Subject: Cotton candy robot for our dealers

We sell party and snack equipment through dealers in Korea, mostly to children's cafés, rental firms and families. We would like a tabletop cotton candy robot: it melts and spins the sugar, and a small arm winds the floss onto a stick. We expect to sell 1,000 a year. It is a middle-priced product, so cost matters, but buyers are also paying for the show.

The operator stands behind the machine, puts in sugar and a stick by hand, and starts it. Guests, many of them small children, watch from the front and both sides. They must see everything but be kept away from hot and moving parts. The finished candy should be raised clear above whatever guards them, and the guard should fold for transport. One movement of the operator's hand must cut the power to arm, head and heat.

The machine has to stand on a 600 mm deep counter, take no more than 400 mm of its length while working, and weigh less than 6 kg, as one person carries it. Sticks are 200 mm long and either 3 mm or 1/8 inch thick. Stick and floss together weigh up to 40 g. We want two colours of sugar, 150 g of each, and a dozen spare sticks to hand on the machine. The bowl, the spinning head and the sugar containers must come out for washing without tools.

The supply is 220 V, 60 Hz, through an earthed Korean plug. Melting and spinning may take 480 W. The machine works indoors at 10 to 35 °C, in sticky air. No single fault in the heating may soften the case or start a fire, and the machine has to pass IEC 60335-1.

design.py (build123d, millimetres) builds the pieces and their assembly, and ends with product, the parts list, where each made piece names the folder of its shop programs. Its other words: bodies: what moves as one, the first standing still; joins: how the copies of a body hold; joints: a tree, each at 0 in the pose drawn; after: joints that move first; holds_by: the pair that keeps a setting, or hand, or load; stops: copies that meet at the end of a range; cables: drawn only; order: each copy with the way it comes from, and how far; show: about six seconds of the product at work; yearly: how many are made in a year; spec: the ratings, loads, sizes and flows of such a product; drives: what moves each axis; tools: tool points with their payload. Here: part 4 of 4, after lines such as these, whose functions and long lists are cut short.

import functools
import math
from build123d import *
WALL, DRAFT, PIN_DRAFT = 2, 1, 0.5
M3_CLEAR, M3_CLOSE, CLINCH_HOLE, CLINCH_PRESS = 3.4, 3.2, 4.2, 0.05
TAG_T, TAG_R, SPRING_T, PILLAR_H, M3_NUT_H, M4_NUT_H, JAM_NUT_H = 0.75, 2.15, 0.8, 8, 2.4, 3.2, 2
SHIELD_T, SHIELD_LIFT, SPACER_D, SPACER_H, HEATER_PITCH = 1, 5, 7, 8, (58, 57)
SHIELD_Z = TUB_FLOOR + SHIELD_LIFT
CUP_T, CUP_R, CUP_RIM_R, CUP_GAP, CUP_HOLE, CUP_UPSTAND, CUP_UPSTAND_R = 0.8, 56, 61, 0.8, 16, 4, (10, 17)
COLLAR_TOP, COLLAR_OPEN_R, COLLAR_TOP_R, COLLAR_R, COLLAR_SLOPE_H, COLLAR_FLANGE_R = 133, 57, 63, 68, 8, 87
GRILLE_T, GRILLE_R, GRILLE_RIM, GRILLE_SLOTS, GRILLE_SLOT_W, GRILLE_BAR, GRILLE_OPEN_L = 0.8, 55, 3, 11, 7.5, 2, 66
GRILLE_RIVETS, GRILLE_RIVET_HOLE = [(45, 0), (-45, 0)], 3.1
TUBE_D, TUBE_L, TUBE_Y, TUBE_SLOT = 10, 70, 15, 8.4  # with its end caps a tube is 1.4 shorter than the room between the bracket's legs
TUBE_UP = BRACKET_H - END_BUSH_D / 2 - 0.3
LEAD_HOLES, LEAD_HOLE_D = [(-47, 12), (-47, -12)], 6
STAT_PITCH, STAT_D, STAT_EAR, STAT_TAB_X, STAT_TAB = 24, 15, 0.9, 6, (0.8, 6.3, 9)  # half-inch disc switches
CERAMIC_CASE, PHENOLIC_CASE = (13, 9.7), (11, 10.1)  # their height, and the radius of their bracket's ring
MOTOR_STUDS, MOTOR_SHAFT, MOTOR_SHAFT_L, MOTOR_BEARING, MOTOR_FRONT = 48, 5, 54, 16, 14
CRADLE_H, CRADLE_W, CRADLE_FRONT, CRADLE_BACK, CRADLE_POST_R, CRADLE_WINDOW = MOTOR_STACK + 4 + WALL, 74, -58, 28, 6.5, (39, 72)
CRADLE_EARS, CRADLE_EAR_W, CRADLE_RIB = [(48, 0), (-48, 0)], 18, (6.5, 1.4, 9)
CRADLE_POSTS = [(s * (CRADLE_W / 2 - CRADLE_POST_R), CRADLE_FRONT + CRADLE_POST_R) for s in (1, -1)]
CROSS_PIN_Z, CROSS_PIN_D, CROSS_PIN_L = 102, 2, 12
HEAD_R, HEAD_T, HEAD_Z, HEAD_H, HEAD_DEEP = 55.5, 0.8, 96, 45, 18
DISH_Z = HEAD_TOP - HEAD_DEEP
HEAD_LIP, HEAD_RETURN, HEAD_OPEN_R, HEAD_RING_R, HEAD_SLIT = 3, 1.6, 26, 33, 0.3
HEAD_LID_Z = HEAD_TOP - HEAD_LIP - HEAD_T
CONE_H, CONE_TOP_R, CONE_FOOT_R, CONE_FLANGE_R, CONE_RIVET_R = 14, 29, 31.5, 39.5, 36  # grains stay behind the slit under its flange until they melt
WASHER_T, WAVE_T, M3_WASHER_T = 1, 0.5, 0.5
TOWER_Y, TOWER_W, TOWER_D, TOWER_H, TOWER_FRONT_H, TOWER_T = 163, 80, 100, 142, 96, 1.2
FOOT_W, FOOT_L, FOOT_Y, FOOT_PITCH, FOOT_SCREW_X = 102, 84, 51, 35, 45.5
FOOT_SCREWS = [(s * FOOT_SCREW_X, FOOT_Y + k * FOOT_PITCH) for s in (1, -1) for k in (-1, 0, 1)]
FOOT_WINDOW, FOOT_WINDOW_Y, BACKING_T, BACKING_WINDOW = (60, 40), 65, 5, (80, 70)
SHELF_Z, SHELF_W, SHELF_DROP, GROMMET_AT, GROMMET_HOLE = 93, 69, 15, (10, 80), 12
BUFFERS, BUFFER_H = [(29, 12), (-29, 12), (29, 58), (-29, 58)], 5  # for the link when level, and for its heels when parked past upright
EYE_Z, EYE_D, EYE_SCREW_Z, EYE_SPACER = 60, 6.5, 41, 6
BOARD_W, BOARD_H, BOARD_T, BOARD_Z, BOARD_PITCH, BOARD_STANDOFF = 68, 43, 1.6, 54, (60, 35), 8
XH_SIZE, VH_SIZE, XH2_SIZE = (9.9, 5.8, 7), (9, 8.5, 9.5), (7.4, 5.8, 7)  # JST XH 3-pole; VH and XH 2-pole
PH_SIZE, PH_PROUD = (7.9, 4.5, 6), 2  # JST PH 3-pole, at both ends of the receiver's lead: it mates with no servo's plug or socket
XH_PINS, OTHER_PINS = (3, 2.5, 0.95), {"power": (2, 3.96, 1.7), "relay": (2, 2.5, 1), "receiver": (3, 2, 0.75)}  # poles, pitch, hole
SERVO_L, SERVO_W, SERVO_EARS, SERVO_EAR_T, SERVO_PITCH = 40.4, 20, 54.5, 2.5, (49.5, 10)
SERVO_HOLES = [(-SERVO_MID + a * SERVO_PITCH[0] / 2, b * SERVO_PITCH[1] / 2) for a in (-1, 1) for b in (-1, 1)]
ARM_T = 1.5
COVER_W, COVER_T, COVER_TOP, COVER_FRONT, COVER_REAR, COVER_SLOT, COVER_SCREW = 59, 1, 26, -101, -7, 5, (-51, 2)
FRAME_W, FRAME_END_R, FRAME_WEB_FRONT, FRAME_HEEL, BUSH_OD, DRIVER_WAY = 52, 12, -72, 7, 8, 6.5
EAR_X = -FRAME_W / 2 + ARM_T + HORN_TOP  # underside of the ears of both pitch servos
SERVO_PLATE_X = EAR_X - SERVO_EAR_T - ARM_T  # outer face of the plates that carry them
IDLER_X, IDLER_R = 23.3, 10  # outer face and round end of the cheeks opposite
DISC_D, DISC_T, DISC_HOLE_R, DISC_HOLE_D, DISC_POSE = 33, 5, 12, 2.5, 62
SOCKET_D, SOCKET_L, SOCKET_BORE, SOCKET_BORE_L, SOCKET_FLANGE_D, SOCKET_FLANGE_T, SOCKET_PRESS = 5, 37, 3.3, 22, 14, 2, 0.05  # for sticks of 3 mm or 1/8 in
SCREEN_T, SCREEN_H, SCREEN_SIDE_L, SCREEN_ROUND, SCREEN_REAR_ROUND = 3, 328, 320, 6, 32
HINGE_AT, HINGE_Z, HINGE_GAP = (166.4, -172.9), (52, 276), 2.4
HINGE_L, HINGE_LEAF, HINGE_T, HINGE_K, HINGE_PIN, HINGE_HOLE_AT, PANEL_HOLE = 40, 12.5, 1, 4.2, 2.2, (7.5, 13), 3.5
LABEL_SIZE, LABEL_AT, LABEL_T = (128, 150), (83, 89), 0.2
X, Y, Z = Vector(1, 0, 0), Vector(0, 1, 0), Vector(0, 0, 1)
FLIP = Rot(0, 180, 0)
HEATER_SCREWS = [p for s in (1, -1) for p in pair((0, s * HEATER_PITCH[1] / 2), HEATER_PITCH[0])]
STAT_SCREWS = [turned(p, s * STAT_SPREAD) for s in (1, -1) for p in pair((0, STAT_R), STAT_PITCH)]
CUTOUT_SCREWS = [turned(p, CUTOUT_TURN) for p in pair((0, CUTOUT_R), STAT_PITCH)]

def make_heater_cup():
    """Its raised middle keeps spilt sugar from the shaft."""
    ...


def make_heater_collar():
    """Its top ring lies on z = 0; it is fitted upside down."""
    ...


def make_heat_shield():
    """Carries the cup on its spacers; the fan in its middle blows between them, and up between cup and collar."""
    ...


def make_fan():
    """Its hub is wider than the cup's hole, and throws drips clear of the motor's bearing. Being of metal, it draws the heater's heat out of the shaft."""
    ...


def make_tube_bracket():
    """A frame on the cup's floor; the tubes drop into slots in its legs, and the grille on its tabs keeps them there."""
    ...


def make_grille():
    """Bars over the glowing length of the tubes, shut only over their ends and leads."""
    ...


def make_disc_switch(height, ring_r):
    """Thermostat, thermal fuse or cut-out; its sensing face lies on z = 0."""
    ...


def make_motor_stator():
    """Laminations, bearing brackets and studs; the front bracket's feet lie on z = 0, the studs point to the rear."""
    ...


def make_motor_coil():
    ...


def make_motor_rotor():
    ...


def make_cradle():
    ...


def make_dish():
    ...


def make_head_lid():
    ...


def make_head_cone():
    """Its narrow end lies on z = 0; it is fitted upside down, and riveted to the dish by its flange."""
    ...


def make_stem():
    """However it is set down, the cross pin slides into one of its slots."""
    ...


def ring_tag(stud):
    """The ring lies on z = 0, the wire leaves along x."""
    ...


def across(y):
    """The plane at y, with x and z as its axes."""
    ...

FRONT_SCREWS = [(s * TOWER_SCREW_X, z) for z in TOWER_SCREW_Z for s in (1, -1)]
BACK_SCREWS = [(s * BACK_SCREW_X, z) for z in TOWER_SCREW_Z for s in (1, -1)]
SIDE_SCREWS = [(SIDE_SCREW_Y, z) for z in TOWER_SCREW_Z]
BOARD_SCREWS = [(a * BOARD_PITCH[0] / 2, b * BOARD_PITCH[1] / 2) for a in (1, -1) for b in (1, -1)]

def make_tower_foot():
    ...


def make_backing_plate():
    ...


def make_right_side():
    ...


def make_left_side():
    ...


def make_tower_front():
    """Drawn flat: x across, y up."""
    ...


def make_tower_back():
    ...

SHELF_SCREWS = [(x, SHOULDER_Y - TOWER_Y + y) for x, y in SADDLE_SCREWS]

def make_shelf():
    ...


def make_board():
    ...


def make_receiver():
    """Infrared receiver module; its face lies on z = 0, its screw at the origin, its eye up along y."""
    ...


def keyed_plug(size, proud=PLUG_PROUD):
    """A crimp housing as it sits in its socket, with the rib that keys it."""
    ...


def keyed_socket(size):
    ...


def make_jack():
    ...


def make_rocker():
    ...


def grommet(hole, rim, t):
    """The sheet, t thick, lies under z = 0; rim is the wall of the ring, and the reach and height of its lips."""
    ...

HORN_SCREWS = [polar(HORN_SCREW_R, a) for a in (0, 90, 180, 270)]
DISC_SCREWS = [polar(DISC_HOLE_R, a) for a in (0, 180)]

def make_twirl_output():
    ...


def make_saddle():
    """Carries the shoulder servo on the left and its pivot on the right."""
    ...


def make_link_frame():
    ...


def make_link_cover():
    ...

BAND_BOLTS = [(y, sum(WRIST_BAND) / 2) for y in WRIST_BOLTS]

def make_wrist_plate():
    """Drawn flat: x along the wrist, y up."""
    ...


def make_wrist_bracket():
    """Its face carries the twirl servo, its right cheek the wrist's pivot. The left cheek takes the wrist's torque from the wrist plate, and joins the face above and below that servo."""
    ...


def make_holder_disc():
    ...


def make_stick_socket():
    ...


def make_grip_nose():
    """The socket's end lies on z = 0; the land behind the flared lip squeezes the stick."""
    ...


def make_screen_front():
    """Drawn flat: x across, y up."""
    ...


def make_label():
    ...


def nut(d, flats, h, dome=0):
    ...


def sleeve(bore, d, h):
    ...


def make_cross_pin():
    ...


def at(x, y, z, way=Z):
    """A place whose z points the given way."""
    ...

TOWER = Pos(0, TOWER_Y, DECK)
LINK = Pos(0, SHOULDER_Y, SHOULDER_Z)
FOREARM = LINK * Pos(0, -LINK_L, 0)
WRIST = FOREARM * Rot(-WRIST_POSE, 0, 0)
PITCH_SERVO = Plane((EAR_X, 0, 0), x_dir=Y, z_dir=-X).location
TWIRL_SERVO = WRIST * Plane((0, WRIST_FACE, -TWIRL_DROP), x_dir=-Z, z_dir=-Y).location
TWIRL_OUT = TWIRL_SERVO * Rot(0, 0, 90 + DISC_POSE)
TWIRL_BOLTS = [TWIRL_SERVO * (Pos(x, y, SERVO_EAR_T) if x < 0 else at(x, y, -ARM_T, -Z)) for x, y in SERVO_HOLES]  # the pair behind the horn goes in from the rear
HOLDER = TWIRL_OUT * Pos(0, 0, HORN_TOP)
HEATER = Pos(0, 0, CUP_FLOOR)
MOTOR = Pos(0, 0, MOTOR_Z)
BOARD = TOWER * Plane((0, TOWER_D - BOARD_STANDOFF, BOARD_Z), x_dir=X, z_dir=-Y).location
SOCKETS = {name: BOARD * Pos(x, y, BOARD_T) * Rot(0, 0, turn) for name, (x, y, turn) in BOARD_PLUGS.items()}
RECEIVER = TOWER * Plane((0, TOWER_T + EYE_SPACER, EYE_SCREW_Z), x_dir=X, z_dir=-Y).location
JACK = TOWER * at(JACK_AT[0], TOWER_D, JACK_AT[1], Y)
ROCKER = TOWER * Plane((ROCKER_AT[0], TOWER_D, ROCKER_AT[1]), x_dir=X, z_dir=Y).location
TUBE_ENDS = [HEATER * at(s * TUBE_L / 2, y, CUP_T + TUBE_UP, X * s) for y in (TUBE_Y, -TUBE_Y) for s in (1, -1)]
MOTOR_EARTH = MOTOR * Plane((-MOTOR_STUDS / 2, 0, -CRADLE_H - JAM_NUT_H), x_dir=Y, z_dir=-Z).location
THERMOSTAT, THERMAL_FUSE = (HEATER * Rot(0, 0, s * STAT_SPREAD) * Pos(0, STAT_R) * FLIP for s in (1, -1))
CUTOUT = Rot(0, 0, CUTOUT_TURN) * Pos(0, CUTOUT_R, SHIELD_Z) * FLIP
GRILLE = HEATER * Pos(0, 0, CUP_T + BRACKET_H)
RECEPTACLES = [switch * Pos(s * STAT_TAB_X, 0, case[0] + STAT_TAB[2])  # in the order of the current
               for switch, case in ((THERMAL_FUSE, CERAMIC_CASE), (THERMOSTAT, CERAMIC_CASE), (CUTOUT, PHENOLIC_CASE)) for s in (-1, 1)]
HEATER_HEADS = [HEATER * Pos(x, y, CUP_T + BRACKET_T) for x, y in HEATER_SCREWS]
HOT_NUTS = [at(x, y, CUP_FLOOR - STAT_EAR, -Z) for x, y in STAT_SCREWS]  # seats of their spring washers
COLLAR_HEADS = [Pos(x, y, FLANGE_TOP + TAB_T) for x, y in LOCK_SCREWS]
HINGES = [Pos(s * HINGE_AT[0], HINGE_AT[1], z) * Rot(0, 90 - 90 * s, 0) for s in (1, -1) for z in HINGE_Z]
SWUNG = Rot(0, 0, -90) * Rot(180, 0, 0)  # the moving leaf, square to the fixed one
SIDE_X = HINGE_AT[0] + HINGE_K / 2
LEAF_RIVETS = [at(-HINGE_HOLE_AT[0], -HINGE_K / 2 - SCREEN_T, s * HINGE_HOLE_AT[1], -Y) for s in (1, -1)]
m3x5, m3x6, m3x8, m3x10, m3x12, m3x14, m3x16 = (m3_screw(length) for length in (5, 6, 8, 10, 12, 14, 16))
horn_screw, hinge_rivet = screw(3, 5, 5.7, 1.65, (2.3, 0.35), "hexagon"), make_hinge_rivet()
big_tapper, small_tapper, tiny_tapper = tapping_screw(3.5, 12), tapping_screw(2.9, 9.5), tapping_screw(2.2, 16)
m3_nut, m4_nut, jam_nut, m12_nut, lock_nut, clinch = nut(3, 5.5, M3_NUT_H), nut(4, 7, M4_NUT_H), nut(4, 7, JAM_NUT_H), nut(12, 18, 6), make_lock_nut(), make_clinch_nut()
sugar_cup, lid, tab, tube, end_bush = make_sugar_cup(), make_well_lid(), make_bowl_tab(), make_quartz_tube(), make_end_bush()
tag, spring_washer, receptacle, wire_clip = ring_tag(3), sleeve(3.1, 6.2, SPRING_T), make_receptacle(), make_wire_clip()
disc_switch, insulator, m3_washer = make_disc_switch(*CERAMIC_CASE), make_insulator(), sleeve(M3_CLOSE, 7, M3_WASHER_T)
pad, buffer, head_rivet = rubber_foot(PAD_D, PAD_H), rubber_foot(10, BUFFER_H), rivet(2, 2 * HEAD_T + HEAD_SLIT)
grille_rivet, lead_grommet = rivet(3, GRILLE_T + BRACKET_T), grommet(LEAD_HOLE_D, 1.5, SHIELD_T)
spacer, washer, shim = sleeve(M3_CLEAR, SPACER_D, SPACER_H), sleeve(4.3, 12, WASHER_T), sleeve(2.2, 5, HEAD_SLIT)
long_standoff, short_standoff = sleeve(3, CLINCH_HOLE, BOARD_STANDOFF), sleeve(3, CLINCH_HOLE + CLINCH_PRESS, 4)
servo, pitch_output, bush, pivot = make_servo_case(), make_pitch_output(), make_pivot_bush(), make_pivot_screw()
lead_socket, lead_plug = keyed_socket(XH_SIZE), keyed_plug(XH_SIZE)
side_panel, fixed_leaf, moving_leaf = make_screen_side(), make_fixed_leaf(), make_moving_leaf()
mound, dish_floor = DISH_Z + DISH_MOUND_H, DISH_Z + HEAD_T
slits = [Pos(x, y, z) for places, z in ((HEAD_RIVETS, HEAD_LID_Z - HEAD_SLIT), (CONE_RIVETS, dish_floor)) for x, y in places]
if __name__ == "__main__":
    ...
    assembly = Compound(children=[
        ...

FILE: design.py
        Pos(0, 0, COLLAR_TOP) * FLIP * make_heater_collar(),  # Heater collar-1
        HEATER * make_heater_cup(),  # Heater cup-1
        Pos(0, 0, SHIELD_Z) * make_heat_shield(),  # Heat shield-1
        *[HEATER * Pos(x, y, z) * lead_grommet for z in (CUP_T, -SPACER_H) for x, y in LEAD_HOLES],  # Lead grommet
        HEATER * Pos(0, 0, CUP_T) * make_tube_bracket(),  # Tube bracket-1
        GRILLE * make_grille(),  # Grille-1
        *[GRILLE * Pos(x, y, GRILLE_T) * grille_rivet for x, y in GRILLE_RIVETS],  # Grille rivet
        *[HEATER * at(0, y, CUP_T + TUBE_UP, X) * tube for y in (TUBE_Y, -TUBE_Y)],  # Quartz heater
        *[place * end_bush for place in TUBE_ENDS],  # Ceramic bush
        *[HEATER * Pos(x, y, -SPACER_H) * spacer for x, y in HEATER_SCREWS],  # Ceramic spacer
        *[place * spring_washer for place in HEATER_HEADS + HOT_NUTS + COLLAR_HEADS],  # Heater washer
        *[place * Pos(0, 0, SPRING_T) * m3x14 for place in HEATER_HEADS],  # Heater screw
        *[at(x, y, z, way) * clinch for places, z, way in ((HEATER_SCREWS, SHIELD_Z, -Z), (CUTOUT_SCREWS, SHIELD_Z + SHIELD_T, Z)) for x, y in places],  # Heater nut
        THERMOSTAT * disc_switch,  # Thermostat-1
        THERMAL_FUSE * disc_switch,  # Thermal fuse-1
        *[HEATER * Pos(x, y, CUP_T) * m3x6 for x, y in STAT_SCREWS],  # Thermostat screw
        *[place * Pos(0, 0, SPRING_T) * m3_nut for place in HOT_NUTS],  # Thermostat nut
        CUTOUT * make_disc_switch(*PHENOLIC_CASE),  # Shield cut-out-1
        *[at(x, y, SHIELD_Z - STAT_EAR, -Z) * m3x5 for x, y in CUTOUT_SCREWS],  # Cut-out screw
        *[place * receptacle for place in RECEPTACLES],  # Tab receptacle
        MOTOR * make_cradle(),  # Motor cradle-1
        *[MOTOR * at(x, y, -WALL, -Z) * big_tapper for x, y in CRADLE_EARS + CRADLE_POSTS],  # Cradle screw
        MOTOR * make_motor_stator(),  # Motor stator-1
        MOTOR * make_motor_coil(),  # Motor coil-1
        MOTOR * make_motor_rotor(),  # Motor rotor-1
        Pos(0, 0, SHIELD_Z + SHIELD_T / 2) * make_fan(),  # Fan-1
        MOTOR_EARTH * ring_tag(4),  # Motor tag-1
        *[MOTOR * at(s * MOTOR_STUDS / 2, 0, -CRADLE_H, -Z) * jam_nut for s in (1, -1)],  # Jam nut
        *[MOTOR * at(s * MOTOR_STUDS / 2, 0, -CRADLE_H - JAM_NUT_H - TAG_T * (s < 0), -Z) * m4_nut for s in (1, -1)],  # Motor nut
        at(-CROSS_PIN_L / 2, 0, CROSS_PIN_Z, X) * make_cross_pin(),  # Cross pin-1
        Pos(0, 0, HEAD_Z) * make_stem(),  # Stem-1
        *[Pos(0, 0, z) * washer for z in (mound - WASHER_T, mound + HEAD_T)],  # Head washer
        Pos(0, 0, mound + HEAD_T + WASHER_T) * sleeve(4.3, 9, WAVE_T),  # Wave washer-1
        Pos(0, 0, mound + HEAD_T + WASHER_T + WAVE_T) * nut(4, 7, M4_NUT_H, 8),  # Dome nut-1
        Pos(0, 0, DISH_Z) * make_dish(),  # Dish-1
        Pos(0, 0, dish_floor + HEAD_SLIT + CONE_H) * FLIP * make_head_cone(),  # Head cone-1
        Pos(0, 0, HEAD_LID_Z) * make_head_lid(),  # Head lid-1
        *[place * shim for place in slits],  # Slit washer
        *[place * Pos(0, 0, HEAD_SLIT + HEAD_T) * head_rivet for place in slits],  # Head rivet
        TOWER * Pos(0, FOOT_Y, -WALL - BACKING_T) * make_backing_plate(),  # Backing plate-1
        TOWER * make_tower_foot(),  # Tower foot-1
        *[TOWER * Pos(x, y, TOWER_T) * m3x8 for x, y in FOOT_SCREWS],  # Foot screw
        TOWER * make_right_side(),  # Right side-1
        TOWER * make_left_side(),  # Left side-1
        TOWER * across(TOWER_T).location * make_tower_front(),  # Tower front-1
        TOWER * make_tower_back(),  # Tower back-1
        TOWER * make_shelf(),  # Shelf-1
        *[TOWER * at(x, 0, z, -Y) * m3x6 for x, z in FRONT_SCREWS],  # Front screw
        *[TOWER * at(x, 3 * TOWER_T, z, Y) * clinch for x, z in FRONT_SCREWS],  # Front nut
        *[TOWER * at(x, TOWER_D, z, Y) * m3x5 for x, z in BACK_SCREWS],  # Back screw
        *[TOWER * at(x, TOWER_D - 2 * TOWER_T, z, -Y) * clinch for x, z in BACK_SCREWS],  # Back nut
        *[TOWER * at(s * TOWER_W / 2, y, z, X * s) * m3x5 for y, z in SIDE_SCREWS for s in (1, -1)],  # Side screw
        *[TOWER * at(s * (TOWER_W / 2 - 2 * TOWER_T), y, z, X * -s) * clinch for y, z in SIDE_SCREWS for s in (1, -1)],  # Side nut
        *[TOWER * at(x, y, SHELF_Z - TOWER_T, -Z) * clinch for x, y in SHELF_SCREWS],  # Shelf nut
        *[TOWER * Pos(x, y, SHELF_Z + ARM_T) * m3x5 for x, y in SHELF_SCREWS],  # Saddle screw
        *[TOWER * at(x, y, SHELF_Z, -Z) * buffer for x, y in BUFFERS],  # Buffer
        TOWER * Pos(*GROMMET_AT, SHELF_Z) * grommet(GROMMET_HOLE, 2, TOWER_T),  # Grommet-1
        BOARD * make_board(),  # Board-1
        *[BOARD * Pos(x, y, -BOARD_STANDOFF) * long_standoff for x, y in BOARD_SCREWS],  # Board standoff
        *[BOARD * Pos(x, y, BOARD_T) * m3x6 for x, y in BOARD_SCREWS],  # Board screw
        *[SOCKETS[name] * lead_socket for name in SOCKETS if name not in OTHER_PINS],  # Lead socket
        *[SOCKETS[name] * lead_plug for name in SOCKETS if name not in OTHER_PINS],  # Lead plug
        SOCKETS["power"] * keyed_socket(VH_SIZE),  # Supply socket-1
        SOCKETS["power"] * keyed_plug(VH_SIZE),  # Supply plug-1
        SOCKETS["relay"] * keyed_socket(XH2_SIZE),  # Coil socket-1
        SOCKETS["relay"] * keyed_plug(XH2_SIZE),  # Coil plug-1
        SOCKETS["receiver"] * keyed_socket(PH_SIZE),  # Receiver socket-1
        SOCKETS["receiver"] * keyed_plug(PH_SIZE, PH_PROUD),  # Receiver plug-1
        RECEIVER * make_receiver(),  # Receiver-1
        RECEIVER * sleeve(M3_CLOSE, 6, EYE_SPACER),  # Receiver spacer-1
        RECEIVER * Pos(0, 0, EYE_SPACER + TOWER_T) * m3x12,  # Receiver screw-1
        RECEIVER * at(0, 0, -BOARD_T, -Z) * m3_nut,  # Receiver nut-1
        JACK * make_jack(),  # Power socket-1
        JACK * at(0, 0, -TOWER_T, -Z) * nut(8, 10, 2),  # Socket nut-1
        ROCKER * make_rocker(),  # Stop switch-1
        LINK * make_saddle(),  # Saddle-1
        *[axis * PITCH_SERVO * servo for axis in (LINK, WRIST)],  # Pitch servo
        *[axis * PITCH_SERVO * pitch_output for axis in (LINK, FOREARM)],  # Pitch horn
        *[axis * at(SERVO_PLATE_X, y, z, -X) * m3x10 for axis in (LINK, WRIST) for y, z in SERVO_HOLES],  # Ear screw
        *[axis * at(EAR_X, y, z, X) * lock_nut for axis in (LINK, WRIST) for y, z in SERVO_HOLES],  # Ear nut
        *[axis * at(-FRAME_W / 2, y, z, -X) * horn_screw for axis in (LINK, FOREARM) for y, z in HORN_SCREWS],  # Horn screw
        *[axis * at(IDLER_X, 0, 0, -X) * short_standoff for axis in (LINK, WRIST)],  # Pivot nut
        *[axis * at(IDLER_X, 0, 0, X) * pivot for axis in (LINK, WRIST)],  # Pivot screw
        *[axis * at(FRAME_W / 2, 0, 0, X) * bush for axis in (LINK, FOREARM)],  # Pivot bush
        LINK * make_link_frame(),  # Link frame-1
        LINK * make_link_cover(),  # Link cover-1
        *[LINK * at(s * (FRAME_W / 2 - ARM_T), *COVER_SCREW, X * s) * short_standoff for s in (1, -1)],  # Cover standoff
        *[LINK * at(s * COVER_W / 2, *COVER_SCREW, X * s) * m3x5 for s in (1, -1)],  # Cover screw
        WRIST * Plane.YZ.offset(SERVO_PLATE_X).location * make_wrist_plate(),  # Wrist plate-1
        WRIST * make_wrist_bracket(),  # Wrist bracket-1
        *[WRIST * at(SERVO_PLATE_X - ARM_T, y, z, -X) * m3x8 for y, z in BAND_BOLTS],  # Wrist screw
        *[WRIST * at(SERVO_PLATE_X + ARM_T, y, z, X) * lock_nut for y, z in BAND_BOLTS],  # Wrist nut
        TWIRL_SERVO * servo,  # Twirl servo-1
        TWIRL_OUT * make_twirl_output(),  # Twirl horn-1
        *[place * m3x10 for place in TWIRL_BOLTS],  # Twirl screw
        *[place * at(0, 0, -SERVO_EAR_T - ARM_T, -Z) * lock_nut for place in TWIRL_BOLTS],  # Twirl nut
        HOLDER * make_holder_disc(),  # Holder disc-1
        *[HOLDER * Pos(x, y, DISC_T) * m3x8 for x, y in DISC_SCREWS],  # Disc screw
        HOLDER * make_stick_socket(),  # Stick socket-1
        HOLDER * Pos(0, 0, SOCKET_L) * make_grip_nose(),  # Grip nose-1
        across(HINGE_AT[1] - HINGE_K / 2).location * make_screen_front(),  # Screen front-1
        *[Plane((x, HINGE_AT[1], 0), x_dir=Y, z_dir=X).location * side_panel for x in (SIDE_X, -SIDE_X - SCREEN_T)],  # Screen side
        Plane((SIDE_X + SCREEN_T, *LABEL_AT), x_dir=Y, z_dir=X).location * make_label(),  # Warning label-1
        *[place * fixed_leaf for place in HINGES],  # Fixed leaf
        *[place * SWUNG * moving_leaf for place in HINGES],  # Moving leaf
        *[place * hole * hinge_rivet for place in HINGES for hole in LEAF_RIVETS],  # Panel rivet
        *[place * SWUNG * hole * hinge_rivet for place in HINGES for hole in LEAF_RIVETS],  # Leaf rivet
    ])
